We sell science kits to schools and toy shops, and have no model that shows sunlight and fluid power at work together.
We want a solar-powered, motorized robot building kit; the build to design first is a four-wheeled buggy that drives in a zigzag.

1. Volume: 100,000 kits a year.
2. The box is sold as a 12-in-1 kit, so the buggy's pieces must be reusable in eleven further models, which follow later.
3. It runs on sunlight alone, without a battery, and stops in shade. In full sun it covers at least 50 mm/s on a smooth, level floor.
4. It steers itself from side to side, at least 12 degrees each way, with nobody touching it.
5. The steering movement is carried by a fluid under pressure. The child must see it work, and be able to handle it safely.
6. Built size at most 330 mm long, 170 mm wide and 170 mm high, whichever way it steers. Mass at most 350 g.
7. At least 10 mm of ground clearance between the wheels, for cables and carpet edges.
8. It survives a child who leans on the top with 50 N, spread over it, and one who twists the front wheels round by hand with 0.8 N m while the drive stands still.
9. A child of ten builds it and takes it apart again, with household hand tools at most, and without liquid glue or soldering.
10. It is used indoors and on dry paving in summer, and must pass the toy safety rules of EN 71.

We mould plastics and make our own tools. We also mill, turn, stamp, laser cut, print and pack, and have regular suppliers for castings, extrusions, rubber, foam, springs, wire, electronics and standard hardware.

**Design reasoning**

**What sunlight has to do**

The buggy must roll and steer on what a roof-sized panel gives. A 72 x 51 mm panel fits the width limit and gives 1.5 V and 0.2 A in full sun. A 7 x 16 mm coreless motor takes 0.15 A of that, at 12,000 rpm and 0.1 mN m. A second motor for the steering would bring the demand to 0.3 A, more than the panel has, and would need a reversing switch. So one motor drives the rear wheels and also a crank, and each turn of the crank steers once left and once right.

**Water, not air**

The crank works a master cylinder, a hose joins it to a slave cylinder, and the slave steers. Air is cleaner to handle, but it is a spring. With the master out, the two 10 mm bores and the 186 mm hose hold about 3.8 ml. At the 0.3 bar that steering needs, air shrinks by 23 %, or 0.9 ml. That is 11 mm of piston travel out of 22.5 mm, half of the steering. Tap water loses almost nothing and is harmless when spilled.

The circuit is closed, without valve or reservoir. Equal bores give equal travel, and about 1.8 ml moves at each stroke (78.5 mm² x 22.5 mm). One piston is in when the other is out. At the ends of travel the master stops 2.2 mm short of the bore's end, and the slave 1.7 mm short of its cap.

**How much gearing the crank needs**

In mid-stroke the crank must overcome the water (0.3 bar on 78.5 mm² is 2.4 N) and the master's ring (about 1.5 N). At some 12.6 mm of piston travel per radian that is 49 mN m. Pump pins and rolling add an estimated 18, so 67 mN m in all.

A crown stage of 36:8 and three stages of 44:10 give 383:1. After four meshes at 90 % the crank would get 25 mN m, far too little. A fifth stage of 38:10 makes it 1457:1 and 86 mN m. This last stage has module 0.7, where the others have 0.5, because it bears the crank's load and the play of its journals.

Outside the casing, module 1 gears step up again: 26:12, then 16:12. The wheels turn at 24 rpm, and a 50 mm wheel then covers 62 mm/s. Both flanks drive one rear axle, so the two rear idlers must stand alike; a dot marks the tooth to line up. Wedges on the casing fill the corners on both sides of each mesh, 0.6 mm from the teeth, or 2 mm at the idlers' small rings, to keep fingers out.

**Turning the whole front**

Each front wheel could have its own kingpin and a tie rod. That adds a pivot and two link joints, all with play. Instead the whole front carrier turns on one hollow 9 mm spigot. The wheels then sweep fore and aft, but still pass the side plates by at least 15 mm.

The slave pushes a pin in the slot of a rocker. The rocker's 31 mm arm pulls the steering arm through a drag link. The front turns 17 degrees one way and 15 the other.

**Beams and pins that serve other models**

The structure is a system: 5 mm holes in beams 9 mm wide and 5 mm thick, with collars that keep faces 1.5 mm apart. Fixed joints use pins with six ribs that are 0.08 mm oversize. Most moving links turn on split pins with barbs and 0.2 mm of play. Spare holes in the beams and casing, and crank sockets in the front hub gears, are there for the later builds.

At 100,000 kits a year every rigid plastic piece that we make is injection moulded. Beams are open-backed shells with a 1.4 mm skin and 1.3 mm walls, which keeps thickness even. Outlines have 1 degree of draft, and holes are straight where they grip a pin.

- ABS makes the beams, casing, wheels, rods and pistons.
- Acetal makes the pins, caps, inner gears, crank gears and axle pinions, which slide or snap.
- Nylon makes the idlers and front hub gears. Nylon swells in damp air, so the front hubs have 0.5 mm of end room under the axle pins' barbs, besides the barbs' own gap.
- Clear polycarbonate makes the barrels, so that the pistons can be seen.
- The two 3 mm hexagon shafts are cut from unleaded C45 bar and nickel plated.

**Seals that a small motor can move**

The rings' drag comes straight off the crank's torque. Each piston has a greased silicone ring of 40 Shore A, 6.5 x 2 mm, squeezed 15 %: 1.7 mm of room for a 2 mm cord. The piston is moulded along its axis, so no parting line crosses the ring's seat. A separate guide, pushed on from behind, closes the groove.

**What is bought, and where leads and hose run**

Motor, panel, 2 mm dowel pins, screws, rings, hose, and a keyed plug and socket are bought. Two leads drop from the roof behind the towers and enter the casing's rear wall; inside, five slotted ribs keep them off the gears and take any pull. The soft PVC hose, 3 mm inside, loops behind the towers and runs forward over the casing. It stretches over plain tapers of 4 to 4.4 mm.

**Building it and taking it apart**

The left casing half takes its outer gears, the shafts, motor and gear train. The right half closes it with three screws. The right side's outer gears and both levers follow.

The master rod's cross-head has flats that pass the levers' forks only while the cylinder stands upright. Swung down and pinned to the towers, it cannot jump out. Next come rails, steering head and slave cylinder. The hose is filled, pushed on the slave, bled by a push on the slave's rod, and pushed on the master. Rocker, front carrier, pillars, roof and wheels complete it. Unplugging the motor parts the roof's wiring from the gearbox.

**Check against the request**

- **Volume:** not shown. Moulding suits it, but cavities and press hours must be worked out; cost is not part of the request and is not costed.
- **Twelve models:** open. The spare holes and sockets are there, but only the buggy is laid out.
- **Sun only, 50 mm/s:** no battery is fitted, so shade stops it. 62 mm/s is calculated from the motor's rated speed, and must be tested.
- **Steering 12 degrees each way:** to be tested. The linkage gives 15 degrees on the weaker side; play in the joints takes a degree or two, and air left in the water takes more. The ends differ by about 2 degrees, so the zigzag may drift to one side.
- **Visible, safe fluid:** visible through the clear barrels; safety is open. The hose's hold at 3 bar must be tested, and its plasticiser can crack polycarbonate, so it needs another material.
- **Size:** met, within 330 x 170 x 170 mm. It is 292 mm long over the hose loop with the front turned 16 degrees, and under 300 mm at either end of steering; about 151 mm wide over the wheel pegs and 151 mm high.
- **Mass:** met by estimate. The pieces as drawn add up to about 295 g, of 350 allowed.
- **Ground clearance:** met, with 11.7 mm (10 are asked) under the front hub gears (25 mm less a 13.3 mm flange). A 44 mm wheel would leave 8.7 mm.
- **50 N on the top:** to be tested. Spread over the frame's bars, it puts about 17 N on each rear pillar, which bends it at 47 mm to some 15 MPa. A push on one corner loads one pillar far more.
- **Twisted front wheels:** not met yet. At the worst place, with the rocker square to the slave, the piston moves 34 mm per radian of steering, so 0.8 N m makes 23 N, or 3 bar. The barrels are sized for 4 bar, which is 1.6 MPa in their 1.25 mm wall. There is no slip clutch or relief valve, so hose, linkage and gears take it too. Twisted the other way, the slave is pulled out, and suction holds at most 8 N (1 bar on 78.5 mm²): the water parts or air gets in. The steering needs a slip clutch.
- **Built by a child:** building is to be tested, taking apart is not fully met yet. Pins go in and out at 35 to 85 N, and the upper end is hard for small fingers, so the ribs may need less bite. The master cylinder's pins need pliers to come out. The rods lock in the pistons for good unless their square barbs are sloped. It needs no liquid glue, nor soldering if the panel comes wired.
- **EN 71:** to be tested. At stall the outer gears push with only 9 N (120 mN m at 13 mm), but a hand that turns the rear wheels drives them harder, and open meshes could nip a finger. The wedges leave no way to a mesh wider than about 3 mm (7.8 mm from the rear axle's middle to a wedge, less 4.7 mm of sleeve), and a child's fingertip is some 8 mm thick. The teeth between the wedges stay bare, and skin may still catch at a wedge's edge, which would call for a cover.
- **Summer paving:** not shown. Heat slackens press fits and hose and weakens the panel; all three must be tested hot.

Two more points stay open. After a long rest the rings stick, and a restart in mid-stroke needs an estimated 110 mN m of the 120 available, so it wants full sun. That 9 % to spare rests on estimates: measure it, and squeeze the rings less if it stalls. The rear axle has no differential, so in the tightest curve, of about 0.6 m, the rear wheels' paths differ by 17 % and they must slip; that drag must be measured.

design.py (build123d, millimetres) builds the pieces and their assembly, and ends with product, the parts list, where each made piece names the folder of its shop programs. Its other words: bodies: what moves as one, the first standing still; joins: how the copies of a body hold; joints: a tree, each at 0 in the pose drawn; flexible: thin and springy; loops: pins that close a linkage; couples: gears, screws, belts and cables; rolls: how it runs on the floor; cables: drawn only; order: each copy with the way it comes from, and how far; show: about six seconds of the product at work; along: threaded on before the wire is fixed; tube: a soft hose that may be pinched shut; in_place: wound, tied or threaded where it sits; yearly: how many are made in a year; spec: the ratings, loads, sizes and flows of such a product; turn: leaves its place by turning; drives: what moves each axis. Part 1 of 4:

FILE: design.py
"""Solar and hydraulic 12-in-1 robot kit, built as the zigzag buggy.

x runs to the rear from the rear axle, y to the vehicle's right, z up. The flat pieces of the two flanks are laid out
in the side view: a place is (x, z), and w is the distance out from the middle plane.
"""
import math
from functools import cache

from build123d import *


LEFT, RIGHT = 1, -1
SIDES = (LEFT, RIGHT)


def polar(at, radius, angle):
    return at[0] + radius * math.cos(math.radians(angle)), at[1] + radius * math.sin(math.radians(angle))


def bearing(a, b):
    return math.degrees(math.atan2(b[1] - a[1], b[0] - a[0]))


def elbow(a, ra, b, rb, hand):
    """The place that lies ra from a and rb from b, left of the line between them if hand is 1."""
    span = math.dist(a, b)
    return polar(a, ra, bearing(a, b) + hand * math.degrees(math.acos((ra**2 + span**2 - rb**2) / (2 * ra * span))))


# ---- The kit's system of beams and pins
HOLE = 5
BEAM_R = 4.5
PLATE = 5
WALL = 1.3
SKIN = 1.4
RIB = 1.2
BOSS_D = 7.6
DRAFT = 1
CORE_DRAFT = 0.6
LEAD_IN = 0.3
ROUND, ROOT_ROUND = 0.7, 0.4  # in the corners between walls; at the roots of ribs and bosses, and in narrow pockets
LAND = 2.6  # the length over which a seat or peg grips without draft
PRESS = 0.08  # on the diameter, at six ribs: the tools are fitted until a pin goes in and out at 35 to 85 N
PLAY = 0.2  # on the diameter
COLLAR, COLLAR_D = 1.5, 6.4
SPACER = 8
COUNTERBORE_D = 6.8
STEM, STEM_FLATS, STEM_STEP, STEP_LAND = 4.8, 4.6, 0.06, 1.8
BARB, BARB_L, BARB_FLATS, BARB_GAP, SPLIT, PRONG_L = 0.3, 1.8, 2, 0.1, 1.8, 5
BARB_RAMP, BARB_BACK = 20, 50  # a split pin snaps in at some 15 N and pulls out again at 40
LONG_GRIP = 2 * PLATE  # the journal of a pivot that bears a tilting load
KEY_AF, KEY_L = 4.6, 4.2  # keys of the pieces that must not turn
FAR = 400

# ---- Wheels
WHEEL_R, TREAD_W, RIM_R, SHOULDER_R = 25, 12.5, 22.2, 3
GROOVES, GROOVE_W, GROOVE_DEPTH, GROOVE_START = 52, 1.6, 1.6, 1.3
DRUM_R, DRUM_H, DRUM_BEVEL = 16, 22, 2.5
HUB_R, HUB_L, WHEEL_RIBS, WHEEL_RIB_TURN = 11.3, 10, 8, 30
WHEEL_EYE_D, WHEEL_PEG_R, WHEEL_PEG_D, WHEEL_PEG_L = 5.6, 10.3, 4.3, 4.5
SPIGOT_AF, SPIGOT_L = 7.5, 7
REAR_AXLE, REAR_RIM_W = (0, WHEEL_R), 46
FRONT_AXLE, FRONT_RIM_W = (-8, WHEEL_R), 48
FRONT_WHEEL_TURNS = {LEFT: 180, RIGHT: 60}
REAR_HUB_W, REAR_HUB_KEY_L, REAR_HUB_SOCKET = 28.5, 5.5, 6  # key and socket
# A front wheel runs on two lands of its axle pin, one at the knuckle and one under the tread.
AXLE_ROOT_W, AXLE_LAND_W, AXLE_END_W, AXLE_HOLE, AXLE_SPLIT = 23, 55, 62, 4.2, 1.4
AXLE_FLOAT = 0.5  # end room under the pin's barbs for the nylon hub, which swells in damp air

# ---- Outer gears, module 1: teeth, profile shift, tip radius
MODULE, BACKLASH, PRESSURE_ANGLE = 1, 0.12, 20
CRANK_TEETH = (26, -0.4, 13.5)
IDLER_SMALL, IDLER_LARGE = (12, 0.4, 7.3), (16, -0.3, 8.7)
AXLE_TEETH = (12, 0.3, 7.2)
HUB_TEETH, HUB_TEETH_BEVEL = (24, 0, 13), 1.1
CRANK, CRANK_R, CRANK_TURN = (-23.5, 48), 6.5, 120
CRANK_PIN = polar(CRANK, CRANK_R, CRANK_TURN)
CRANK_MESH = MODULE * (CRANK_TEETH[0] + IDLER_SMALL[0]) / 2
AXLE_MESH = MODULE * (IDLER_LARGE[0] + AXLE_TEETH[0]) / 2
FRONT_IDLER = polar(CRANK, CRANK_MESH, 182)
REAR_IDLER = elbow(CRANK, CRANK_MESH, REAR_AXLE, AXLE_MESH, -1)
IDLER_W, IDLER_STEP_W, IDLER_FACE_W = 20.2, 23.4, 27.1  # rings that pass each other stand 0.8 apart or more
TIMING_DOT, TIMING_DOT_D = (-4.6, 0), 1.2  # at a tooth that stands in line on both rings of an idler
CRANK_TEETH_W, CRANK_FLANGE_W, CRANK_FACE_W, FLANGE_R = 24.3, 28, 29.5, 13.7
CRANK_SEAT_W, CRANK_WEB_R = 28.3, 9.9
AXLE_TEETH_W, AXLE_PINION_W, HUB_GEAR_W, HUB_GEAR_T = 20, 22.6, 32.5, 4
HEX_AF, HEX_L, HEX_END_D, HEX_STOP_AF = 3, 56, 2.8, 2  # a shaft goes in as far as the step in its socket
HEX_BITE, HEX_CORNER_PLAY = 0.09, 0.06  # across the ridges and the corners of a socket
JOURNAL_D, JOURNAL_W, SLEEVE_D = 6.2, 15, 9

# ---- Inner gears and the motor
FINE_MODULE, OUTPUT_MODULE = 0.5, 0.7  # the last stage is coarser: it bears the cranks' load and the play of their journals
WHEEL_TEETH, PINION_TEETH, MOTOR_TEETH = (44, -0.35, 11.3), (10, 0.35, 3.14), (8, 0.3, 2.6)
OUTPUT_TEETH, LAST_PINION_TEETH = (38, -0.35, 13.75), (10, 0.35, 4.4)
CROWN_TEETH, CROWN_IN_R, CROWN_OUT_R = 36, 8.9, 10.1
CROWN_TIP, CROWN_ROOT, CROWN_BACK, CROWN_HUB = 1.65, 2.75, 4, 8  # from the motor's axis; the hub's end bears on its post
GEAR_T, GEAR_L, GEAR_STEP, FIRST_GEAR_Y = 1.8, 5.2, 2.8, 0.8
GEAR_WEB, GEAR_RIM = 1.1, 2.3
FINE_MESH = FINE_MODULE * (WHEEL_TEETH[0] + PINION_TEETH[0]) / 2
OUTPUT_MESH = OUTPUT_MODULE * (OUTPUT_TEETH[0] + LAST_PINION_TEETH[0]) / 2
THIRD_GEAR = polar(CRANK, OUTPUT_MESH, 236)
SECOND_GEAR = polar(THIRD_GEAR, FINE_MESH, 175)
FIRST_GEAR = polar(SECOND_GEAR, FINE_MESH, 102)
CROWN = polar(FIRST_GEAR, FINE_MESH, 215)
GEARS = [(at, FIRST_GEAR_Y + k * GEAR_STEP) for k, at in enumerate((FIRST_GEAR, SECOND_GEAR, THIRD_GEAR))]
OUTPUT_Y, OUTPUT_T, OUTPUT_RIM_D, LONG_GEAR_L = 9.1, 5.2, 22, 8
GATE_PAD_D, OUTPUT_GATES = 2, [polar((0, 0), 7.5, angle) for angle in (0, 120, 240)]  # on the back of the web, where nothing runs
CROWN_END_Y = FIRST_GEAR_Y - GEAR_STEP + GEAR_L
SHAFT_D, SHORT_SHAFT, LONG_SHAFT, POST_D, END_FLOAT = 2, 20, 24, 3.9, 0.2
SHAFT_PRESS, LID_PLAY = 0.03, 0.14  # the left half sets the shafts; the lid's holes take up the scatter between the two mouldings
# place, y of the tops of its two posts, y of the shaft's left end, its length
SHAFTS = [(CROWN, -CROWN_HUB - 0.05, CROWN_END_Y + END_FLOAT, -12.2, SHORT_SHAFT),
          *[(at, y - END_FLOAT, y + length + END_FLOAT, y / 2 - 9.2, LONG_SHAFT) for (at, y), length in zip(GEARS, (GEAR_L, GEAR_L, LONG_GEAR_L))]]
MOTOR_D, MOTOR_L, MOTOR_SHAFT_D, MOTOR_SHAFT_L, MOTOR_NOSE_D = 7, 16, 1, 5, 2.5
TERMINAL_L, TERMINAL_Y = 0.5, 1.4
MOTOR_X = CROWN[0] - 12.2
CRADLE_RIBS = (MOTOR_X - 3, MOTOR_X - 12)
MOTOR_PAD, MOTOR_PAD_L, MOTOR_PAD_W = (sum(CRADLE_RIBS) / 2, CROWN[1]), 6, 7.6  # foam, squeezed 0.9, keeps the can seated and from turning
MOTOR_PINION_L, MOTOR_PINION_AF = 3.2, 0.92
MOTOR_PINION_GAP = MOTOR_SHAFT_L - MOTOR_PINION_L  # pressed on against a flat anvil, flush with the shaft's end
MOTOR_RPM, MOTOR_TORQUE, MESH_EFFICIENCY = 12000, 0.0001, 0.9
STALL = 1.4  # times the rated torque: the panel gives no more current

# ---- Pump: connecting rod, lever, cylinders
LEVER_PIVOT, LEVER_EYE, T_HEAD, LEVER_LUG = (-46, 63.6), (-29.5, 76.6), (-65.3, 95.1), (-75.2, 88.1)
ROD_W, ROD_FACE_W, ROD_FOOT_R, ROD_STEP, ROD_TAB = CRANK_SEAT_W + COLLAR, 36.8, 6.2, 6.6, 4
ROD_WAIST, ROD_HALF, ROD_BOW = 10, 7.2, 38  # its sides bulge
LEVER_W, LEVER_T, FORK_W, FORK_GAP = 25, 6.5, 19, 4.2
LEVER_HUB_W = LEVER_W + PLATE - LONG_GRIP
LEVER_EYE_W = ROD_W + ROD_TAB + COLLAR
# An outline runs anticlockwise through corners (x, z) and round circles (x, z, r); a hollow has a negative r.
EYE_ARM, EYE_ARM_ROOT = [(-41.5, 74), (-37.5, 77.5), (*LEVER_EYE, 5), (-37.5, 86, 3), (-46.5, 86)], 5
LEVER_OUTLINE = [(*LEVER_PIVOT, 5), *EYE_ARM, (-53.6, 92.5), (-58, 95),
                 (-59.5, 100.5), (-62, 100.5), (-69.5, 98.2), (*LEVER_LUG, BEAM_R), (-65.2, 81.8, -3), (-55.7, 73.2)]
FORK_BOSS_D, HORN_RIB = 9, ((-63, 98.5), (-59, 98.5), 3)  # the rib fills the fork's horn behind its lead-in
# An outer face is (the direction in which it is cranked, [(distance that way, w), ...], the thickness under it).
LEVER_FACES = [(140, [(86.5, LEVER_W + LEVER_T), (100, 27), (105, FORK_W)], LEVER_T), (20, [(-25.8, FORK_W - PLATE), (-10.5, LEVER_EYE_W + LEVER_T)], LEVER_T)]
MASTER_PIVOT, SLAVE_PIVOT = (23.5, 96.5), (-84.3, 68)
BARREL_D, BORE_D, BORE_START, BARREL_L = 12.5, 10, 6.5, 51.5
TRUNNION_D, TRUNNION_W, TRUNNION_FLOOR = 8.6, 9.5, 4.5
NECK_BORE_D, NIPPLE_D, NIPPLE_ROOT_D, NIPPLE_BORE_D, NIPPLE_ROOT, NIPPLE_END = 4.4, 4, 4.4, 1.9, -5.8, -13  # a plain taper for hose of 3 mm bore
BARREL_GATE = 7  # a pad for the gate under the closed end, clear of towers and hose
CAP_D, CAP_L, CAP_T, LATCH_W, LATCH_BAR = 15.6, 8.5, 1.5, 3, 2.2
CAP_START, CAP_SEAT_D = BARREL_L + CAP_T - CAP_L, BARREL_D + 0.35
CAP_FRAME_R, CAP_FRAME_H = 9, 5.4
WINDOW_R, WINDOW_W, WINDOW_DRAFT = 5.6, LATCH_W + 0.4, 3  # the mould's halves shut on each other in the latch windows
NIB_RAMP, NIB_CREST = 8, 0.5  # a cap latches at some 40 N
RECESS_R, RECESS_H, RECESS_ENDS = 7.6, 2.6, (1.2, 6)
# The ring is squeezed 15 %, so that it seals at the mouldings' limits. It is soft, 40 Shore A, and greased, and drags with about 1.5 N.
PISTON_L, RING_AT, GROOVE_D, RING_BORE, RING_CORD = 13.5, 2.8, 6.6, 6.5, 2
PISTON_D, GLAND_L, GUIDE_END = BORE_D - 0.3, RING_CORD + 0.4, 1.3
ROD_D, ROD_RIB = 5.6, 1.5
ROD_SOCKET_D, ROD_GRIP, ROD_SPLIT, ROD_FLATS = 3.8, 6, 1.1, 2.2  # the barbed end of the rod in the piston
ROD_BARB_ROOM = 0.2  # past the square backs of its barbs, so that they spring out into the piston's windows
MASTER_PISTON = 30.5
SLAVE_PISTON = 14.5  # in, not out, while the master is out: the water between them keeps its volume
MASTER_REACH = math.dist(MASTER_PIVOT, T_HEAD)
T_BAR, KNOB_D, KNOB_W = 6.5, 7.6, 23.5
CLEVIS_W, CLEVIS_H, CLEVIS_GAP, CLEVIS_DEPTH = 8.6, 10, 5.6, 10.2
HOSE_D, HOSE_BORE, HOSE_GRIP, HOSE_STRAIGHT = 4.5, 3, 6.5, 7.5

# ---- Gearbox casing
CASE_W, CASE_WALL, CASE_TOP, TOWER_W = 19.5, 1.2, 64, 10
CASE_OUTLINE = [(-91, 26, 4), (-42, -19, -40), (-6, 47.5, 30), (5, 23.5, 6), (27.8, 44.8), (22.5, 48), (22, 70), (*MASTER_PIVOT, 5), (7, 92.5),
                (-18.5, 68), (-36, 68), (-39, 69.5), (-59, 66.5, 3), (-62, 58), (-86, 58), (-95, 41)]
CASE_JOINS, CASE_SCREWS = [(-13, 23.5), (-4, 58)], [(-74, 30.3), (-38, 60), (13, 36)]  # pegs locate the halves, screws hold them
SCREW_D, SCREW_L, SCREW_HEAD_D, SCREW_HEAD_H, SCREW_SEAT_W, SCREW_PILOT_D, SCREW_WELL_D = 2.2, 9.5, 4.2, 1.8, 2, 1.7, 5  # ISO 7049
JOIN_POST_D, JOIN_PEG_D, JOIN_PEG_L = 4.2, 2.2, 4
STEPPED_SEAT, STEP_D, STEP_W = (-22, 27.4), 9.8, 26.5
SPARE_SEATS = [((-57.4, 64.8), CASE_W), (STEPPED_SEAT, 30), ((-5.5, 67), 30)]  # for other builds
BELLY_R, BELLY_TOP, BELLY_GROOVES, PANEL_LINE = 3.5, 36, (-47, -38, -29), 0.3
TOWER_RIBS, RELIEF = [((-3.5, 73.5), (2.5, 84.5)), ((2, 65), (7, 81))], 0.8
TAIL_FACET = [(8, 29), (22.5, 44), (21, 46), (8, 40.5)]
TOWER_BOSS_W, TOWER_BOSS_D, CASE_PEG, CASE_PEG_W = 24, 8.4, (19.5, 62), 26
TOWER_SEAT_W, TOWER_COLLAR_D = 15, 5.6  # the step in the tower on which the trunnion pin stops
CATCH = [(-7, 15), (1, 15), (1, 16.3), (-0.8, 16.3), (-0.8, 18), (-5.2, 18), (-5.2, 16.3), (-7, 16.3)]  # the foot under the casing
CATCH_W = 4
# Wedges in the corners of the outer meshes keep fingers out: the gear, its idler, the gear's teeth, and the reach from the pitch point.
GUARD_W, GUARD_GAP = 27.5, 0.6
GUARDS = [(CRANK, FRONT_IDLER, CRANK_TEETH, 9.5), (CRANK, REAR_IDLER, CRANK_TEETH, 9.5), (REAR_AXLE, REAR_IDLER, AXLE_TEETH, 7)]
LEAD_D, LEAD_PORT, LEAD_PORT_D = 0.8, (22, 50.5), 2.8
# Slotted ribs pinch the two leads, keep them from the gears and take any pull: (x, z) of the slot and z of the rib's lower edge.
LEAD_CLIPS = [(-85, 25.8, 22.5), (-66, 25.2, 22), (-42, 25.2, 21.5), (0, 42, 39.7), (13, 46.3, 44)]
CLIP_SLOT, CLIP_TOP_W, CLIP_LEAD_W = 2 * LEAD_D - 0.1, 1.5, 3.8

# ---- Chassis
RAIL_Z, RAIL_W = 53, 14.5
RAIL_REAR_W = CASE_W + COLLAR
RAIL_PINS, BRACKET_PINS, HEAD_PEGS = [[(x, RAIL_Z) for x in pair] for pair in ((-81, -70.5), (-145, -135), (-155, -125))]
RAIL_SPARE = (-108.5, RAIL_Z)
RAIL_FACES = [(0, [(-102, -RAIL_W), (-91, -RAIL_REAR_W)], PLATE)]
PILLAR_FOOT = (-107, SLAVE_PIVOT[1])
BRACKET_SPARE = (-92.3, SLAVE_PIVOT[1])
BRACKET_W = TRUNNION_W + SPACER
BRACKET_OUTLINE = [(*BRACKET_PINS[0], BEAM_R), (-125.5, 48.5), (-111.5, 63.5), (*SLAVE_PIVOT, BEAM_R), (-114.5, 72.5), (-129, 57.5)]
BRACKET_FACES = [(47, [(-41.5, RAIL_W + 2 * PLATE + COLLAR), (-28.5, BRACKET_W + PLATE)], PLATE)]
SIDE_W, SIDE_T = 36, 9.5
SIDE_REAR_PIN, SIDE_FRONT_PIN, SIDE_LINK_PIN = (-61, 33), (-82.3, 31.2), (-80.7, 45.4)
SIDE_SPARES = [(-95.5, 30.4), (-114.8, 32), (-106.8, 31.3), (-126.5, 19)]
SIDE_OUTLINE = [(-96, 26), (-68.5, 27.3), (-67.5, 28.5), (*SIDE_REAR_PIN, 4.8), (-61.5, 39), (-58.5, 43), (-63, 49), (-77.5, 44, 7), (-100, 40.3), (-110, 36.5),
                (*SIDE_SPARES[1], BEAM_R), (*SIDE_SPARES[3], BEAM_R), (-114, 26.8)]
SIDE_FACES = [(0, [(-103.5, 31), (-100, SIDE_W)], SIDE_T)]
SIDE_STUDS, STUD_D, STUD_L, STUD_W = [(-94, 26.8), (-75, 27.5)], 4.2, 3.6, SIDE_W - SIDE_T + 2.4
SIDE_LINK_TURN, SIDE_LINK_HOLES, SIDE_LINK_L, SIDE_LINK_RIB = 53.5, (0, 19.7, 28.1), 33, 11.5
TAIL_PIN, TAIL_L, TAIL_R = (14.5, 54), 5.5, 3.8

# ---- Pillars and roof; on the roof u runs to the rear and v up from the tray's rim
FRONT_TOP, REAR_TOP = (-94.5, 119.7), (-35, 127.6)
FRONT_PILLAR_W, REAR_PILLAR_W, REAR_TOP_W = 37.7, 30, 19.5
PILLAR_FOOT_W = BRACKET_W + PLATE + COLLAR
FRONT_PILLAR_OUTLINE = [(*PILLAR_FOOT, BEAM_R), (-110, 77.5), (-114.5, 83), (-118, 87), (-117.5, 92), (-111, 98), (*FRONT_TOP, 4.8),
                        (-114.3, 122.4, -10), (-119, 111.7), (-128.5, 104.5), (-127, 89.4, 5), (-120.5, 78.5), (-117.5, 72.5)]
FRONT_PILLAR_FACES = [(-42, [(-141.5, FRONT_PILLAR_W), (-136.3, PILLAR_FOOT_W + PLATE)], PLATE)]
FRONT_PILLAR_SPARES = [(-103.3, 111.3), (-127, 89.4), (-112.6, 73.4)]
PILLAR_KNEE, PILLAR_SOCKET, PILLAR_SOCKET_W = (-117.4, 80.8), (-112.5, 103), 51.5
REAR_PILLAR_PINS = [(5, 56.6), (12, 88.3)]
REAR_PILLAR_SPARES, REAR_PILLAR_BOSS = [(-25, 119.5), (2.7, 96.3)], (-10.5, 107.5)
REAR_PILLAR_SLOT = ((10.4, 80.5), (8.1, 70))
REAR_PILLAR_OUTLINE = [(*REAR_PILLAR_PINS[0], 4.7), (*REAR_PILLAR_PINS[1], 4.7), (*REAR_TOP, 4.7), (6.7, 86.5)]
ELBOW_L, ELBOW_H, ELBOW_D, ELBOW_NECK, ELBOW_STEM_AT = 12, 6.4, 5.2, 5.5, 8.5
ROOF_CORNER, ROOF_TILT = (-111.5, 129), 12.5
ROOF_L, TRAY_W, TRAY_DEPTH, TRAY_WALL, TRAY_SPLIT = 92, 31, 9, 1.3, -5.8
SKIRT_START, SKIRT_BOW, SKIRT_END = 19, [(22, -17), (46, -16.5), (68, -10.6)], (86, -10)
TRAY_BEVEL, TRAY_BEVEL_L, TRAY_CORNER = 2.6, 17, 2  # on the lower edges ahead of the skirts, and on the front corners
TAB_L, TAB_W, TAB_TOP, TAB_NOSE = 5.5, 3.6, -2.5, -4.2
TRAY_SLOT, TRAY_LINE, TRAY_BLOCK = (11, 14.5), 58, 85.5
ROOF_PEGS, ROOF_PEG_L = (63.2, 73.3), 7
FRAME_W, FRAME_IN_W, FRAME_BAR_U, FRAME_BEVEL = 32.4, 25.4, 76, 25
FRAME_NOTCH, FRAME_NOTCH_W = (5.5, 8.5), 29.6
FRAME_CREST = [(13.3, 6.8), (39, 7.4), (86.3, 3.7)]
FRAME_CHEEKS = [[(0.3, 0), (0.4, -3.6), (5.7, -6.7), (29.8, -6.7), (39.4, 0)], [(82.4, 0), (85.5, -2), (91.8, -2), (91.9, 0)]]
FRAME_PEGS, FRAME_PEG_W, FRAME_PEG_D = (20, 68), 28.3, 2.4
PANEL_L, PANEL_B, PANEL_T, PANEL_U, PAD_U, PAD_PITCH = 72, 51, 2.5, 39, 68, 16
FOAM_L, FOAM_B, FOAM_T, FOAM_U = 36, 8, 5, (26, 54)
SOCKET_Y, SOCKET_L, SOCKET_B, SOCKET_H, SOCKET_FLANGE = -20, 10, 7.9, 5.6, 1  # it drops into a notch of the rear wall, and the frame shuts it in
PLUG_L, PLUG_B, PLUG_H, PLUG_DEPTH, PLUG_PITCH = 6.9, 5.8, 3.6, 4.5, 2  # a keyed two-pole pair of 2 mm pitch

# ---- Front carrier; its x counts from the kingpin
KINGPIN, STEER = (-181, 0), 16
BEAM_Z, BEAM_W = 47.3, 17
KNUCKLE_PINS, NOSE_PINS = [(-7, BEAM_Z), (3, BEAM_Z)], [(-7, 70.5), (-7, 60.7)]
KNUCKLE_W, KNUCKLE_T, KNUCKLE_TOP = 31.5, 6.8, 52.2
KNUCKLE_SPLIT = KNUCKLE_W - KNUCKLE_T / 2
KNUCKLE_OUTLINE = [(*FRONT_AXLE, 4.7), (-1.5, 39), (*KNUCKLE_PINS[1], 4.4), (7.2, KNUCKLE_TOP), (-9.5, KNUCKLE_TOP - 2, 2), (-11.5, 30)]
UPRIGHT_W = KNUCKLE_W + COLLAR
UPRIGHT_OUTLINE = [(*KNUCKLE_PINS[0], 4.6), (*KNUCKLE_PINS[1], 4.6), (-2.4, 51.9), (-4.2, 73.4, 1.8), (-9.8, 73.4, 1.8)]
NOSE_W = 19
CLAW_PIN, NOSE_TUBE, NOSE_SPARE, NOSE_TIP, NOSE_PEG = (-31, 53.7), (-21.5, 37.8), (-13.5, 27), (-7, 19), (-28, 36)
NOSE_OUTLINE = [(*NOSE_TIP, BEAM_R), (-23, 50), (-22.5, 54.5), (-17.5, 59.5), (*NOSE_PINS[1], 4.3), (*NOSE_PINS[0], BEAM_R), (-12.8, 75), (-21.3, 67.5),
                (-26.5, 62.5), (*CLAW_PIN, 4.6), (-35.6, 40), (-32.5, 34), (-11, 15.3)]
NOSE_RIB_ENDS = [(-20, 52), (-16, 67)]
NOSE_FACES = [(30, [(8.2, NOSE_W), (15, KNUCKLE_W)], PLATE)]
CLAW_TILT, CLAW_W, TOES, TOE_RIDGE = 47, NOSE_W - PLATE - COLLAR, 3, 2.6
CLAW_SPLIT, TOE_SHOULDER, TOE_TOP = 7.3, 8.5, 11.5  # above the pin, square to the toes
CLAW_BACK = [(-6.5, 2), (-0.8, CLAW_SPLIT), (3.7, TOE_TOP), (17.8, TOE_TOP), (22, CLAW_SPLIT), (24.5, 4.8)]
CLAW_BELLY = [(24.4, 3.4), (10, 3.4), (2.2, -4), (-2.2, -4), (-6.4, -0.5)]
CLAW_CHEEK, CLAW_PEG = 4.2, (5.9, 5)
ARM_X, ARM_ROOT_W, ARM_W, ARM_TOP, ARM_BOSS_TOP = 2.5, 17.5, 54, 58, 61
TENON_T, TENON_W = 3.6, (19.5, 31.3)  # on the knuckle, for the steering arm
BEAM_STEM = 7.8

# ---- Steering head and linkage, in plan
HEAD_BOTTOM, HEAD_TOP = 50.3, 58.5
HEAD_NOSE_R, SWIVEL_D, SWIVEL_BOTTOM, SWIVEL_HUB_D = 7.5, 9, 39.5, 12.2  # the hollow spigot on which the axle beam turns
KINGPIN_CATCH = HEAD_TOP - BARB_L - 0.2
POST_PEGS, POST_PEG_L, BLOCK_KEY = [(-150, 10.4), (-130, 10.4)], 7.5, (-162, 0)
GUIDE_X, GUIDE_T, GUIDE_TOP = (-184, -157), 2, 65.2  # two ribs guide the clevis, and take the side load of the rocker's slot
ROCKER_PIVOT, ROCKER_ARM, POST_T, POST_TOP, POST_OUT_D, ROCKER_STEM = (-169, 20), 31, 3.2, 70.5, 9.4, 7
CLEVIS_PIN = (-164, 0)
ROCKER_TURN = bearing(CLEVIS_PIN, ROCKER_PIVOT)
ROCKER_END = polar(ROCKER_PIVOT, ROCKER_ARM, ROCKER_TURN)
ROCKER_SLOT = (-26.7, -19.6)
ROCKER_FACES = [(0, [(-13, SLAVE_PIVOT[1] + PLATE / 2), (-6.5, POST_TOP + COLLAR + PLATE)], PLATE)]
ARM_END = polar(polar(KINGPIN, ARM_X, STEER), ARM_W, STEER + 90)
DRAG_Z, DRAG_L = ARM_BOSS_TOP + COLLAR, math.dist(ARM_END, ROCKER_END)
LINK_SEAT, LINK_HOLE = KNUCKLE_TOP + COLLAR, HOLE + 2 * BARB + 0.1  # the barbs of the link pin pass the steering arm
BLOCK_W, BALL, BALL_D, BLOCK_HOLE = 8, (-192.5, 30.6), 5.5, (-172.6, 33)
STALK_D, STALK_ROOT_D = 3, 4.5
BLOCK_OUTLINE = [(-176, 27.5), (-157, 27.5), (-157, HEAD_BOTTOM), (-167, HEAD_BOTTOM), (-168.5, 43), (-173.5, 37.5), (-178.5, 37)]


# ======================================================================== features that the mouldings share
def outline(corners):
    """The face inside a line drawn anticlockwise through corners (x, y) and round circles (x, y, r)."""
    corners = [(*c, 0)[:3] for c in corners]
    runs = []
    for a, b in zip(corners, corners[1:] + corners[:1]):
        out = bearing(a, b) - math.degrees(math.acos((a[2] - b[2]) / math.dist(a[:2], b[:2])))
        runs.append((polar(a, a[2], out), polar(b, b[2], out), b[2]))
    with BuildSketch() as shape:
        with BuildLine():
            for (start, end, radius), (following, _, _) in zip(runs, runs[1:] + runs[:1]):
                run = Line(start, end)
                if radius and math.dist(end, following) > 1e-6:
                    TangentArc(end, following, tangent=run % 1)
        make_face()
    return shape.sketch


def rectangle(x0, x1, y0, y1):
    return outline([(x0, y0), (x1, y0), (x1, y1), (x0, y1)])


def hexagon(at, flats):
    return outline([polar(at, flats / math.sqrt(3), 60 * k) for k in range(6)])


def slot(a, b, width):
    return outline([(*a, width / 2), (*b, width / 2)])


def inset(sketch, by):
    with BuildSketch() as inner:
        add(sketch)
        offset(amount=-by, kind=Kind.INTERSECTION)
    return inner.sketch


def pad(sketch, z0, z1, taper=DRAFT, mode=Mode.ADD):
    """Extrudes the sketch from z0 to z1, narrowing by the taper."""
    way = math.copysign(1, z1 - z0)
    with BuildPart() as body:
        extrude(Pos(0, 0, z0) * sketch, amount=abs(z1 - z0), dir=(0, 0, way))
        if taper:
            draft(body.faces() - body.faces().filter_by(Plane.XY), Plane((0, 0, z0), z_dir=(0, 0, way)), taper)
    add(body.part, mode=mode)


def boss(at, d, z0, z1, taper=DRAFT, mode=Mode.ADD):
    """A round boss or pocket, d across at z0, narrowing to z1."""
    end = d / 2 - slope(z1 - z0, taper)
    turned([(0, z0), (d / 2, z0), (end, z1), (0, z1)], at, mode)


def turned(profile, at=(0, 0), mode=Mode.ADD):
    """Revolves a profile of (r, z) about the upright through at."""
    with BuildPart() as body:
        with BuildSketch(Plane.XZ):
            Polygon(*profile, align=None)
        revolve(axis=Axis.Z)
    add(Pos(*at) * body.part, mode=mode)


def blend(at, d, root, radius, within=None):
    """A fillet round the root of a boss, as far as the piece's outline goes; a negative radius for a boss on the inner face."""
    r, size = d / 2 - 0.1, abs(radius)
    with BuildPart() as body:
        with BuildSketch(Plane.XZ):
            with BuildLine():
                arc = TangentArc((r + size, root), (r, root + radius), tangent=(-1, 0))
                Polyline(arc @ 1, (0, root + radius), (0, root), arc @ 0)
            make_face()
        revolve(axis=Axis.Z)
    with BuildPart() as clipped:
        add(Pos(*at) * body.part)
        if within:
            pad(within, root, root + 2 * radius, mode=Mode.INTERSECT)
    add(clipped.part)


def floor_corners(pockets):
    """The edges along which the walls of pockets that open downward meet their deepest floor."""
    rims = pockets.faces().filter_by(lambda face: abs(face.normal_at().Z) < 0.1).edges()
    return [edge for edge in pockets.faces().filter_by(Plane.XY).group_by(Axis.Z)[-1].edges() if edge in rims]


def slope(length, angle=DRAFT):
    return abs(length) * math.tan(math.radians(angle))


def bore(at, mouth, end, d=HOLE, sharp=False, mode=Mode.SUBTRACT):
    """A pin hole right through, with a lead-in at the mouth and, unless sharp, at the end. A long one opens out behind its seat."""
    r, way, length = d / 2, math.copysign(1, end - mouth), abs(end - mouth)
    if sharp:
        far = [(r, length)]
    elif length > 2 * (LAND + LEAD_IN):
        wide = r + slope(length - PLATE)
        far = [(r, PLATE), (wide, length - LEAD_IN), (wide + LEAD_IN, length)]
    else:
        far = [(r, length - LEAD_IN), (r + LEAD_IN, length)]
    turned([(x, mouth + way * z) for x, z in [(0, 0), (r + LEAD_IN, 0), (r, LEAD_IN), *far, (0, length)]], at, mode)


def long_bore(at, mouth, end, d=HOLE):
    """A deep hole: drafted from its mouth down to a land at its far end."""
    r, way, length = d / 2, math.copysign(1, end - mouth), abs(end - mouth)
    wide = r + slope(length - PLATE + 0.5, CORE_DRAFT)
    wall = [(wide + LEAD_IN, 0), (wide, LEAD_IN), (r, length - PLATE + 0.5), (r, length)]
    turned([(x, mouth + way * z) for x, z in [(0, 0), *wall, (0, length)]], at, Mode.SUBTRACT)


def stepped_seat(at, mouth, end):
    """The hole for a stepped stem: it is drafted from the stem's root to a land for its tip."""
    r, way, depth = HOLE / 2, math.copysign(1, end - mouth), abs(end - mouth)
    wall = [(r + LEAD_IN, 0), (r + 0.015, LEAD_IN), (r - STEM_STEP, depth - STEP_LAND), (r - STEM_STEP, depth)]
    turned([(x, mouth + way * z) for x, z in [(0, 0), *wall, (0, depth)]], at, Mode.SUBTRACT)


def seat(at, mouth, end, d=HOLE, mode=Mode.SUBTRACT):
    """A blind pin hole: drafted but for the land that grips."""
    r, way, depth = d / 2, math.copysign(1, end - mouth), abs(end - mouth)
    land = min(depth, PLATE)
    beyond = [(r - slope(depth - land), depth)] if depth > land + 0.01 else []
    wall = [(r + LEAD_IN, 0), (r + slope(land - LAND, CORE_DRAFT), LEAD_IN), (r, land - LAND), (r, land), *beyond]
    turned([(x, mouth + way * z) for x, z in [(0, 0), *wall, (0, depth)]], at, mode)


def peg(at, d, root, tip):
    """A round peg: a land, then draft, then a lead-in."""
    way, length = math.copysign(1, tip - root), abs(tip - root)
    r = d / 2 - slope(length - LAND)
    turned([(x, root + way * z) for x, z in [(0, 0), (d / 2, 0), (d / 2, LAND), (r, length - LEAD_IN), (r - LEAD_IN, length), (0, length)]], at)


def ribbed_peg(at, d, root, tip):
    """A peg for a round seat of diameter d: six ribs that bite."""
    with BuildPart() as part:
        peg(at, d + PRESS, root, tip)
        pad(hexagon(at, 0.95 * d), root, tip, CORE_DRAFT, Mode.INTERSECT)
    add(part.part)


def key_peg(flats, length):
    """A hexagon peg along z: a land, then draft, then a lead-in."""
    with BuildPart() as key:
        pad(hexagon((0, 0), flats), 0, LAND, 0)
        pad(hexagon((0, 0), flats), LAND, length)
        chamfer(key.edges().group_by(Axis.Z)[-1], LEAD_IN)
    return key.part


def key_socket(at, flats, mouth, end, turn=0):
    """The blind socket for a hexagon peg."""
    way = math.copysign(1, end - mouth)
    with BuildPart() as socket:
        pad(hexagon((0, 0), flats + 2 * LEAD_IN), mouth, mouth + way * (LEAD_IN + 0.1), 45)
        pad(hexagon((0, 0), flats), mouth, mouth + way * LAND, 0)
        pad(hexagon((0, 0), flats), mouth + way * LAND, end)
    add(Pos(*at) * Rot(0, 0, turn) * socket.part, mode=Mode.SUBTRACT)


def shaft_socket(mouth, end):
    """The hole for a hexagon shaft: it narrows from its mouth to six ridges, which bite over its last two lands."""
    corner, ridge = (HEX_AF + HEX_CORNER_PLAY) / math.sqrt(3), (HEX_AF - HEX_BITE) / 2
    section = outline([polar((0, 0), ridge if k % 2 else corner, 30 * k) for k in range(12)])
    with BuildPart() as socket:
        pad(section, end - 2 * LAND, end, 0)
        pad(section, end - 2 * LAND, mouth, -CORE_DRAFT)
        pad(hexagon((0, 0), HEX_AF + 3 * LEAD_IN), mouth, mouth + 2 * LEAD_IN, 45)
    add(socket.part, mode=Mode.SUBTRACT)


def stopped_socket(face):
    """The socket of a gear on a shaft's end: a step stops the shaft, and a smaller hole goes on to the face."""
    shaft_socket(JOURNAL_W, HEX_L / 2)
    pad(hexagon((0, 0), HEX_STOP_AF), HEX_L / 2, face, -DRAFT, Mode.SUBTRACT)


def flat(w, thick=PLATE):
    return [(0, [(0, w)], thick)]


def under(faces, depth=None):
    """All that lies deeper than depth under a cranked outer face; without a depth, all behind the piece."""
    with BuildPart() as room:
        for angle, bends, thick in faces:
            line = [Vector(-FAR, bends[0][1]), *map(Vector, bends), Vector(FAR, bends[-1][1])]
            ups = [(b - a).normalized().rotate(Axis.Z, 90) for a, b in zip(line, line[1:])]
            sunk = [p - (a + b) * (thick if depth is None else depth) / (1 + a.dot(b)) for p, a, b in zip(line, ups[:1] + ups, ups + ups[-1:])]
            with BuildSketch(Plane.XZ.rotated((0, 0, angle))):
                Polygon((-FAR, -FAR), (FAR, -FAR), *[(p.X, p.Y) for p in reversed(sunk)], align=None)
            extrude(amount=FAR, both=True)
    return room.part


def levels(faces, at):
    """w of the inner and the outer face at a place on a level stretch."""
    found = []
    for angle, bends, thick in faces:
        along = at[0] * math.cos(math.radians(angle)) + at[1] * math.sin(math.radians(angle))
        w = min(bends, key=lambda bend: abs(bend[0] - along))[1]
        found.append((w - thick, w))
    return max(found, key=lambda pair: pair[1])


def beam(corners, faces, bosses=(), ribs=(), wide=(), grown=0, radius=0):
    """A beam of the kit: an outline under a flat or cranked face, cored from behind between its bosses and ribs.

    grown: the pocket is drawn so much smaller and grown, which rounds it along the walls and over the cranks; radius: a fillet round its deepest floor.
    """
    low = min(w - thick for _, bends, thick in faces for _, w in bends)
    high = max(w for _, bends, _ in faces for _, w in bends)
    with BuildPart() as pockets:
        pad(inset(outline(corners), WALL + grown), low - 0.1, high)
        add(under(faces, SKIN + grown), mode=Mode.INTERSECT)
        if grown:
            offset(amount=grown)
        for at, d in [(at, BOSS_D) for at in bosses] + list(wide):
            boss(at, d - 0.3, low - 0.2 - grown, high, -CORE_DRAFT, Mode.SUBTRACT)
        for a, b, width in ribs:
            pad(slot(a, b, width + 0.2), high, low - 0.2 - grown, CORE_DRAFT, Mode.SUBTRACT)
    with BuildPart() as cells:
        add([cell for cell in pockets.solids() if cell.volume > 6])
        if radius:
            fillet(floor_corners(cells), radius)
    with BuildPart() as body:
        pad(outline(corners), low, high)
        add(under(faces, 0), mode=Mode.INTERSECT)
        add(cells.part, mode=Mode.SUBTRACT)
        add(under(faces), mode=Mode.SUBTRACT)
    add(body.part)


def pin_holes(faces, places):
    for at in places:
        bore(at, *levels(faces, at))


def about(part, at, w, side=LEFT):
    """The piece with its datum hole at the origin; the right-hand piece is the mirror image of the left."""
    with BuildPart() as piece:
        add(Pos(-at[0], -at[1], -w) * part)
        if side == RIGHT:
            mirror(about=Plane.XY, mode=Mode.REPLACE)
    return piece.part


def along_x(profile, mode=Mode.ADD):
    """Revolves a profile of (x, r) about the x axis."""
    with BuildPart() as body:
        with BuildSketch():
            Polygon(*profile, align=None)
        revolve(axis=Axis.X)
    add(body.part, mode=mode)


def across(profile, mode=Mode.INTERSECT):
    """A profile of (x, z), taken across the whole piece."""
    with BuildPart() as prism:
        with BuildSketch(Plane.XZ):
            Polygon(*profile, align=None)
        extrude(amount=FAR, both=True)
    add(prism.part, mode=mode)


def core_out(x0, x1, width, web, y=0):
    """Pockets from above and below that leave a web in the middle."""
    for way in (1, -1):
        pad(rectangle(x0, x1, y - width / 2, y + width / 2), way * web / 2, way * HOLE, -DRAFT, Mode.SUBTRACT)


def involute(angle):
    return math.tan(angle) - angle


def half_tooth(module, count, shift, r):
    """Half the angle, in radians, that a tooth takes up at radius r."""
    pitch, angle = module * count / 2, math.radians(PRESSURE_ANGLE)
    half = module * (math.pi / 2 + 2 * shift * math.tan(angle) - BACKLASH) / (2 * pitch)
    return half + involute(angle) - involute(math.acos(min(pitch * math.cos(angle) / r, 1)))


@cache
def teeth(module, count, shift, tip):
    """The outline of an involute gear with a tooth on the x axis."""
    pitch = module * count / 2
    base, root = pitch * math.cos(math.radians(PRESSURE_ANGLE)), pitch - module * (1.25 - shift)

    def flank(r):
        return math.degrees(half_tooth(module, count, shift, r))

    foot, step = max(base, root), 360 / count
    rise, fall = ([polar((0, 0), r, way * flank(r)) for r in (foot, foot + 0.4 * (tip - foot), tip)] for way in (-1, 1))
    with BuildLine() as tooth:
        if root < base:
            Line(polar((0, 0), root, -flank(foot)), rise[0])
            Line(fall[0], polar((0, 0), root, flank(foot)))
        ThreePointArc(*rise)
        Line(rise[-1], fall[-1])
        ThreePointArc(*fall)
        Line(polar((0, 0), root, flank(foot)), polar((0, 0), root, step - flank(foot)))
    with BuildSketch() as gear:
        add(Face(Wire([edge.rotate(Axis.Z, k * step) for k in range(count) for edge in tooth.edges()])))
    return gear.sketch


# ======================================================================== pins
def stem(length=STEM, stepped=False):
    """The pressed end of a pin, along x: six ribs that bite in the hole, cored behind its end face. A stepped one bites at root and tip."""
    r = (HOLE + PRESS) / 2
    tip = r - STEM_STEP if stepped else r
    waist = [(length - STEP_LAND, tip), (length - STEP_LAND - 0.3, tip - 0.05), (STEP_LAND + 0.3, tip - 0.05), (STEP_LAND, r)] if stepped else []
    with BuildPart() as end:
        along_x([(0, 0), (length, 0), (length, tip - 0.4), (length - 0.4, tip), *waist, (0, r)])
        with BuildSketch(Plane.YZ):
            RegularPolygon(STEM_FLATS / 2, 6, major_radius=False)
        extrude(amount=length, mode=Mode.INTERSECT)
        core_out(0.8, length - 1.2, 1.4, 1.6)
    return end.part


def collar(length=COLLAR):
    along_x([(0, 0), (length, 0), (length, HOLE / 2), (length - 0.05, COLLAR_D / 2), (0.05, COLLAR_D / 2), (0, HOLE / 2)])


def make_short_pin():
    with BuildPart() as pin:
        collar()
        add([Rot(0, 0, 180) * stem(), Pos(COLLAR) * stem()])
    return pin.part


def make_long_pin():
    with BuildPart() as pin:
        collar(SPACER)
        core_out(COLLAR, SPACER - COLLAR, 3.4, 1.6)
        add([Rot(0, 0, 180) * stem(), Pos(SPACER) * stem()])
    return pin.part


def prongs(hole, start, grip, length=PRONG_L, split=SPLIT, flats=BARB_FLATS, back=BARB_BACK):
    """A journal along x from start, split for its last length, with two barbs that catch behind a hole of length grip."""
    r, neck, crest = (hole - PLAY) / 2, start + grip + BARB_GAP, hole / 2 + BARB
    rise, tip = neck + slope(crest - r, 90 - back), neck + BARB_L
    with BuildPart() as part:
        along_x([(start, 0), (tip, 0), (tip, crest - slope(tip - rise - 0.15, BARB_RAMP)), (rise + 0.15, crest), (rise, crest), (neck, r), (start, r)])
        for way in (1, -1):  # flats, so that the barbs pass when the prongs close
            pad(rectangle(neck - 0.3, tip + 1, -hole, hole), way * flats / 2, way * hole, 0, Mode.SUBTRACT)
        pad(slot((neck - length, 0), (tip, 0), split), -hole, hole, 0, Mode.SUBTRACT)
    add(part.part)


def barbed_end(grip):
    """Split journal and barbs of a pin that something turns on, beyond its collar; a long one is cored."""
    with BuildPart() as end:
        prongs(HOLE, COLLAR, grip)
        if grip >= LONG_GRIP:
            core_out(COLLAR + 0.6, COLLAR + grip - PRONG_L - 1.8, 1.4, 1.6)
    return end.part


def pivot_pin_of(grip, stem_length=STEM):
    with BuildPart() as pin:
        collar()
        add([barbed_end(grip), Rot(0, 0, 180) * stem(stem_length)])
    return pin.part


def make_pivot_pin():
    return pivot_pin_of(PLATE)


def make_clevis_pin():
    return pivot_pin_of(LONG_GRIP)


def make_rocker_pin():
    return pivot_pin_of(LONG_GRIP, ROCKER_STEM)


def pin_head(d):
    along_x([(-WALL, 0), (0, 0), (0, HOLE / 2), (-0.05, d / 2), (0.05 - WALL, d / 2), (-WALL, HOLE / 2)])


def make_link_pin():
    """It closes the steering linkage: its head lies under the steering arm, and its shoulder and barbs hold the drag link."""
    shoulder, r = DRAG_Z - LINK_SEAT, (LINK_HOLE - PLAY) / 2
    with BuildPart() as pin:
        pin_head(COUNTERBORE_D)
        along_x([(0, 0), (shoulder, 0), (shoulder, r - 0.2), (shoulder - 0.2, r), (0, r)])
        prongs(HOLE, shoulder, PLATE)
        core_out(0.6, shoulder - 1.8, 1.6, 1.8)
    return pin.part


def make_yellow_link_pin():
    """It is barbed in the lever, and floats in the connecting rod, which the crank pin keeps on it."""
    r = (HOLE - PLAY) / 2
    with BuildPart() as pin:
        collar()
        add(barbed_end(PLATE))
        along_x([(0, 0), (0, r), (0.4 - ROD_TAB, r), (-ROD_TAB, r - 0.4), (-ROD_TAB, 0)])
        core_out(1.2 - ROD_TAB, -0.8, 1.4, 1.6)
    return pin.part


def make_axle_pin():
    """The stub axle of a front wheel."""
    inner, outer, shoulder = (HOLE - PLAY) / 2, (AXLE_HOLE - PLAY) / 2, COLLAR + PLATE
    land = AXLE_LAND_W - KNUCKLE_W
    with BuildPart() as pin:
        collar()
        along_x([(COLLAR, 0), (land, 0), (land, outer), (shoulder + 1.5, outer), (shoulder, inner - slope(PLATE, CORE_DRAFT)), (COLLAR, inner)])
        core_out(COLLAR + 0.6, shoulder, 1.2, 2.4)
        prongs(AXLE_HOLE, land, AXLE_END_W + AXLE_FLOAT - AXLE_LAND_W, split=AXLE_SPLIT)
        add(Rot(0, 0, 180) * stem(KNUCKLE_W - AXLE_ROOT_W - 0.2, stepped=True))
    return pin.part


def make_kingpin():
    """It goes up through the steering head's spigot, and its head keeps the axle beam on."""
    grip = KINGPIN_CATCH - SWIVEL_BOTTOM
    with BuildPart() as pin:
        pin_head(SWIVEL_HUB_D - 0.6)
        prongs(HOLE, 0, grip)
        core_out(0.6, grip - PRONG_L - 1.8, 1.4, 1.6)
    return pin.part


def make_trunnion_pin():
    """It is pressed into a tower from outside, and the master cylinder swings on its end; its tab reaches the mouth, with room on each side for needle-nose pliers."""
    r, tip, rim = (HOLE - PLAY) / 2, COLLAR + TOWER_SEAT_W - TRUNNION_FLOOR - 0.3, TOWER_COLLAR_D / 2
    with BuildPart() as pin:
        along_x([(0, 0), (COLLAR, 0), (COLLAR, HOLE / 2), (COLLAR - 0.05, rim), (0.05, rim), (0, HOLE / 2)])
        along_x([(COLLAR + STEM - 0.6, 0), (tip, 0), (tip, r - 0.4), (tip - 0.4, r), (COLLAR + STEM - 0.1, r), (COLLAR + STEM - 0.6, r - 0.4)])
        core_out(COLLAR + STEM + 0.6, tip - 1.2, 1.4, 1.6)
        add(Pos(COLLAR) * stem())
        for way in (1, -1):
            pad(rectangle(TOWER_SEAT_W + COLLAR - TOWER_BOSS_W, 0.5, -2, 2), 0, way * SKIN / 2)
    return pin.part


def make_roof_elbow():
    half, r = ELBOW_H / 2, ELBOW_D / 2
    with BuildPart() as part:
        collar()
        along_x([(COLLAR, 0), (ELBOW_L - 1, 0), (ELBOW_L - 1, r), (COLLAR, r)])
        core_out(COLLAR + 0.5, ELBOW_L - WALL - 0.5, 1.2, 2.4)
        along_x([(ELBOW_NECK - 1, 0), (ELBOW_NECK, 0), (ELBOW_NECK - 0.05, half), (ELBOW_NECK - 0.95, half)])
        for way in (1, -1):
            pad(rectangle(ELBOW_L - WALL, ELBOW_L, -half, half), 0, way * half)
            pad(rectangle(ELBOW_NECK - 0.5, ELBOW_L - 0.5, half - WALL, half - 0.02), 0, way * (half - 0.2))
        add([Rot(0, 0, 180) * stem(), Pos(ELBOW_STEM_AT, half - 0.1) * Rot(0, 0, 90) * stem()])
    return part.part


# ======================================================================== gearbox
def tower_gap():
    """The room between the towers, for the cylinder and its hose."""
    with BuildPart() as gap:
        with BuildSketch(Plane.YZ):
            Polygon((CASE_TOP, -1), (FAR, -1), (FAR, TOWER_W), (CASE_TOP + 0.6, TOWER_W), (CASE_TOP, 0), align=None)
        extrude(amount=FAR, both=True)
    return gap.part


def casing_body(sunk):
    """The outside of a half with its rounded belly, or what lies that deep under it."""
    with BuildPart() as body:
        pad(inset(outline(CASE_OUTLINE), sunk) if sunk else outline(CASE_OUTLINE), 0, CASE_W - sunk)
        fillet([edge for edge in body.edges().group_by(Axis.Z)[-1] if edge.center().Y < BELLY_TOP], BELLY_R - sunk)
    return body.part

@cache
def casing_shell():
    """What the two halves have in common."""
    floor, tail = CASE_W - CASE_WALL, MOTOR_X - MOTOR_L - 0.85
    seats = [*[(at, CASE_W) for at in (*RAIL_PINS, FRONT_IDLER, REAR_IDLER, TAIL_PIN)], (LEVER_PIVOT, LEVER_HUB_W - COLLAR),
             *[(at, REAR_PILLAR_W - PLATE - COLLAR) for at in REAR_PILLAR_PINS],
             (SIDE_REAR_PIN, SIDE_W - PLATE - SPACER), (SIDE_FRONT_PIN, SIDE_W - SIDE_T - COLLAR), *SPARE_SEATS]
    with BuildPart() as room:
        add(casing_body(CASE_WALL))
        pad(rectangle(-70, 30, CASE_TOP - CASE_WALL - 0.2, CASE_TOP + 0.2), floor, 0, CORE_DRAFT, Mode.SUBTRACT)  # roof of the gear chamber
        fillet(floor_corners(room), ROUND)
    with BuildPart() as inside:
        for at, w in seats:
            if w - PLATE - WALL < floor:
                boss(at, BOSS_D + 0.2, floor, w - PLATE - WALL)
        for at in (CRANK, REAR_AXLE):
            boss(at, JOURNAL_D + 3, floor, JOURNAL_W)
        boss(MASTER_PIVOT, TOWER_BOSS_D, floor, TOWER_W - 0.2)
        pad(slot(FIRST_GEAR, FRONT_IDLER, SKIN), floor, CASE_W - PLATE - WALL + 0.3)  # ties a post to the boss beside it
        pad(slot(LEVER_PIVOT, polar(LEVER_PIVOT, 2.8, 90), 4.5), floor, LEVER_HUB_W - COLLAR - PLATE)  # and the lever's boss to the wall
    with BuildPart() as outside:
        for at, w in seats:
            if w > CASE_W:
                boss(at, BOSS_D + 0.4, CASE_W - 0.6, w)
        boss(MASTER_PIVOT, TOWER_BOSS_D, CASE_W - 0.6, TOWER_BOSS_W)
        peg(CASE_PEG, 4, CASE_W - 0.6, CASE_PEG_W)
        pad(outline(CATCH), 0, CATCH_W)
        boss(STEPPED_SEAT, STEP_D, CASE_W - 0.6, STEP_W)
        blend(STEPPED_SEAT, STEP_D, CASE_W, 1.5, inset(outline(CASE_OUTLINE), BELLY_R + 0.4))
        boss(REAR_IDLER, 2 * IDLER_LARGE[2] + 0.9, CASE_W, STEP_W + PLATE, -CORE_DRAFT, Mode.SUBTRACT)  # room for the idler
        for shape in (outline(TAIL_FACET), *[slot(*ends, SKIN) for ends in TOWER_RIBS]):
            pad(shape, CASE_W - 0.3, CASE_W + RELIEF, 15)
    with BuildPart() as guards:  # what the gears leave of a round boss at each pitch point
        for gear_at, idler_at, gear, reach in GUARDS:
            boss(polar(gear_at, MODULE * gear[0] / 2, bearing(gear_at, idler_at)), 2 * reach, CASE_W - 0.3, GUARD_W)
        for at, gear in ((CRANK, CRANK_TEETH), (FRONT_IDLER, IDLER_LARGE), (REAR_IDLER, IDLER_LARGE), (REAR_AXLE, AXLE_TEETH)):
            boss(at, 2 * (gear[2] + GUARD_GAP), CASE_W - 0.4, GUARD_W + 0.1, -CORE_DRAFT, Mode.SUBTRACT)
    with BuildPart() as grooves:
        for x in BELLY_GROOVES:
            pad(rectangle(x - 0.4, x + 0.4, 0, 25), 0, CASE_W + 1, -CORE_DRAFT)
        add(casing_body(PANEL_LINE), mode=Mode.SUBTRACT)
    with BuildPart() as holes:
        for at, w in seats:
            seat(at, w, min(w - PLATE, CASE_W), mode=Mode.ADD)
        boss(LEVER_PIVOT, COUNTERBORE_D, CASE_W, LEVER_HUB_W - COLLAR)
        for at in (CRANK, REAR_AXLE):
            bore(at, CASE_W, JOURNAL_W, JOURNAL_D + PLAY, mode=Mode.ADD)
        boss(MASTER_PIVOT, TOWER_COLLAR_D + 0.5, TOWER_BOSS_W, TOWER_SEAT_W, CORE_DRAFT)
        bore(MASTER_PIVOT, TOWER_W - 0.2, TOWER_SEAT_W, sharp=True, mode=Mode.ADD)
        with Locations(LEAD_PORT):
            Cylinder(LEAD_PORT_D / 2, 6, rotation=(0, 90, 0))
    with BuildPart() as cradle:  # for the motor
        for x, notch in ((MOTOR_X + 0.85, MOTOR_NOSE_D + 0.7), *[(x, MOTOR_D) for x in CRADLE_RIBS]):
            pad(rectangle(x - 0.8, x + 0.8, CROWN[1] - 4.9, CROWN[1] + 4.9), floor, 0, CORE_DRAFT)
            with Locations((x, CROWN[1], 0)):
                Cylinder(notch / 2, 2, rotation=(0, 90, 0), mode=Mode.SUBTRACT)
        pad(rectangle(tail - 0.8, tail + 0.8, CROWN[1] - 2.5, CROWN[1] + 2.5), floor, TERMINAL_Y + LEAD_D + 0.1, CORE_DRAFT)
    with BuildPart() as half:
        add(casing_body(0))
        add([room.part, tower_gap(), grooves.part], mode=Mode.SUBTRACT)
        add([inside.part, outside.part, guards.part, cradle.part])
        add(holes.part, mode=Mode.SUBTRACT)
    return half.part


def casing(side):
    """The left half takes the shafts, gears, motor and leads; the right half is the lid."""
    floor = CASE_W - CASE_WALL
    with BuildPart() as posts:  # for the gear shafts, which blind holes keep in at both ends, and to join the halves
        for at, near, far, _, _ in SHAFTS:
            boss(at, POST_D, -near if side == LEFT else far, floor, -CORE_DRAFT)
        for at in CASE_JOINS:
            boss(at, JOIN_POST_D, 0, floor, -CORE_DRAFT)
            if side == LEFT:
                ribbed_peg(at, JOIN_PEG_D - PRESS / 2, 0, -JOIN_PEG_L)
            else:
                seat(at, 0, JOIN_PEG_L + 0.5, JOIN_PEG_D)
        for at in CASE_SCREWS:
            boss(at, 2 * SCREW_D if side == LEFT else SCREW_WELL_D + 1.8, 0, floor, -CORE_DRAFT)
        if side == LEFT:
            pad(slot(CASE_SCREWS[1], (CASE_SCREWS[1][0], CASE_TOP - CASE_WALL - 0.3), 2.6), floor, 0, CORE_DRAFT)  # ties a post to the roof
            for x, z, foot in LEAD_CLIPS:
                pad(rectangle(x - 0.8, x + 0.8, foot, z + 2.3), floor, CLIP_TOP_W, CORE_DRAFT)
                pad(rectangle(x - 1, x + 1, z - CLIP_SLOT / 2, z + CLIP_SLOT / 2), CLIP_LEAD_W + LEAD_D / 2 + 0.1, CLIP_TOP_W, -DRAFT, Mode.SUBTRACT)
        else:  # two ribs under the motor's pad
            for z in (CROWN[1] - 1.6, CROWN[1] + 1.6):
                pad(rectangle(*sorted(CRADLE_RIBS), z - 0.7, z + 0.7), floor, MOTOR_PAD_W, CORE_DRAFT)
    with BuildPart() as half:
        add([casing_shell(), posts.part])
        for at, near, far, start, length in SHAFTS:
            if side == LEFT:
                bore(at, -near, -start, SHAFT_D - SHAFT_PRESS, sharp=True)
            else:
                bore(at, far, start + length + END_FLOAT, SHAFT_D + LID_PLAY, sharp=True)
        for at in CASE_SCREWS:
            if side == LEFT:
                long_bore(at, 0, SCREW_L - SCREW_SEAT_W + 1, SCREW_PILOT_D)
            else:
                boss(at, SCREW_WELL_D, CASE_W + RELIEF, SCREW_SEAT_W, CORE_DRAFT, Mode.SUBTRACT)
                bore(at, 0, SCREW_SEAT_W, SCREW_D + 0.2, sharp=True)
    return about(half.part, CRANK, 0, side)


def make_casing_left():
    return casing(LEFT)


def make_casing_right():
    return casing(RIGHT)


def make_casing_screw():
    r = SCREW_HEAD_D / 2
    with BuildPart() as screw:
        turned([(0, -SCREW_L), (0.2, -SCREW_L), (SCREW_D / 2, 0.8 * SCREW_D - SCREW_L), (SCREW_D / 2, 0), (r, 0), (r, SCREW_HEAD_H), (0, SCREW_HEAD_H)])
        fillet(screw.edges().group_by(Axis.Z)[-1], 0.8)
        for a, b in ((1.1, 0.25), (0.25, 1.1)):  # cross recess
            pad(rectangle(-a, a, -b, b), SCREW_HEAD_H, SCREW_HEAD_H - 1, 5, Mode.SUBTRACT)
    return screw.part


def make_motor_can():
    with BuildPart() as can:
        Cylinder(MOTOR_D / 2, MOTOR_L, align=(Align.CENTER, Align.CENTER, Align.MAX))
        fillet(can.edges().group_by(Axis.Z)[-1], 0.4)
        boss((0, 0), MOTOR_NOSE_D, 0, 0.5, 0)
        boss((0, 0), MOTOR_SHAFT_D + 0.06, 0.5, 2 - MOTOR_L, 0, Mode.SUBTRACT)
        for way in (1, -1):
            boss((way * TERMINAL_Y, 0), LEAD_D, -MOTOR_L, -MOTOR_L - TERMINAL_L, 0)  # terminals
    return can.part


def make_motor_shaft():
    with BuildPart() as shaft:
        boss((0, 0), MOTOR_SHAFT_D, 3 - MOTOR_L, MOTOR_SHAFT_L, 0)
        chamfer(shaft.edges().group_by(Axis.Z)[-1], 0.1)
    return shaft.part


def make_motor_pinion():
    with BuildPart() as pinion:
        pad(teeth(FINE_MODULE, *MOTOR_TEETH), 0, MOTOR_PINION_L, 0)
        pad(hexagon((0, 0), MOTOR_PINION_AF), 0, MOTOR_PINION_L, 0, Mode.SUBTRACT)  # six flats that grip the round shaft
        for mouth, way in ((0, 1), (MOTOR_PINION_L, -1)):
            boss((0, 0), MOTOR_SHAFT_D + 2 * LEAD_IN, mouth, mouth + way * 0.5, 45, Mode.SUBTRACT)
    return pinion.part


def crown_tooth(radius):
    """The section of a crown tooth at that radius: the rack that rolls on the motor's pinion there."""
    count, shift, _ = MOTOR_TEETH
    rolling = radius * count / CROWN_TEETH
    lean = math.tan(math.acos(FINE_MODULE * count / 2 * math.cos(math.radians(PRESSURE_ANGLE)) / rolling))
    half = rolling * (math.pi / count - half_tooth(FINE_MODULE, count, shift, rolling)) - FINE_MODULE * BACKLASH
    tip, root = half + (CROWN_TIP - rolling) * lean, min(half + (CROWN_ROOT - rolling) * lean, math.pi * radius / CROWN_TEETH - 0.15)
    with BuildSketch(Plane.YZ.offset(radius)) as section:
        Polygon((-root, -CROWN_ROOT), (root, -CROWN_ROOT), (tip, -CROWN_TIP), (-tip, -CROWN_TIP), align=None)
    return section.sketch


def make_crown_gear():
    """z counts from the motor's axis."""
    with BuildPart() as tooth:
        loft([crown_tooth(CROWN_IN_R), crown_tooth(CROWN_OUT_R - 0.1)])
    with BuildPart() as gear:
        boss((0, 0), 2 * CROWN_OUT_R, -CROWN_BACK, -CROWN_ROOT, 0)
        with PolarLocations(0, CROWN_TEETH):
            add(tooth.part)
        pad(teeth(FINE_MODULE, *PINION_TEETH), -CROWN_ROOT, CROWN_END_Y, 0)
        boss((0, 0), POST_D + 0.7, -CROWN_BACK, -CROWN_HUB)
        bore((0, 0), -CROWN_HUB, CROWN_END_Y, SHAFT_D + 0.1, sharp=True)
    return gear.part
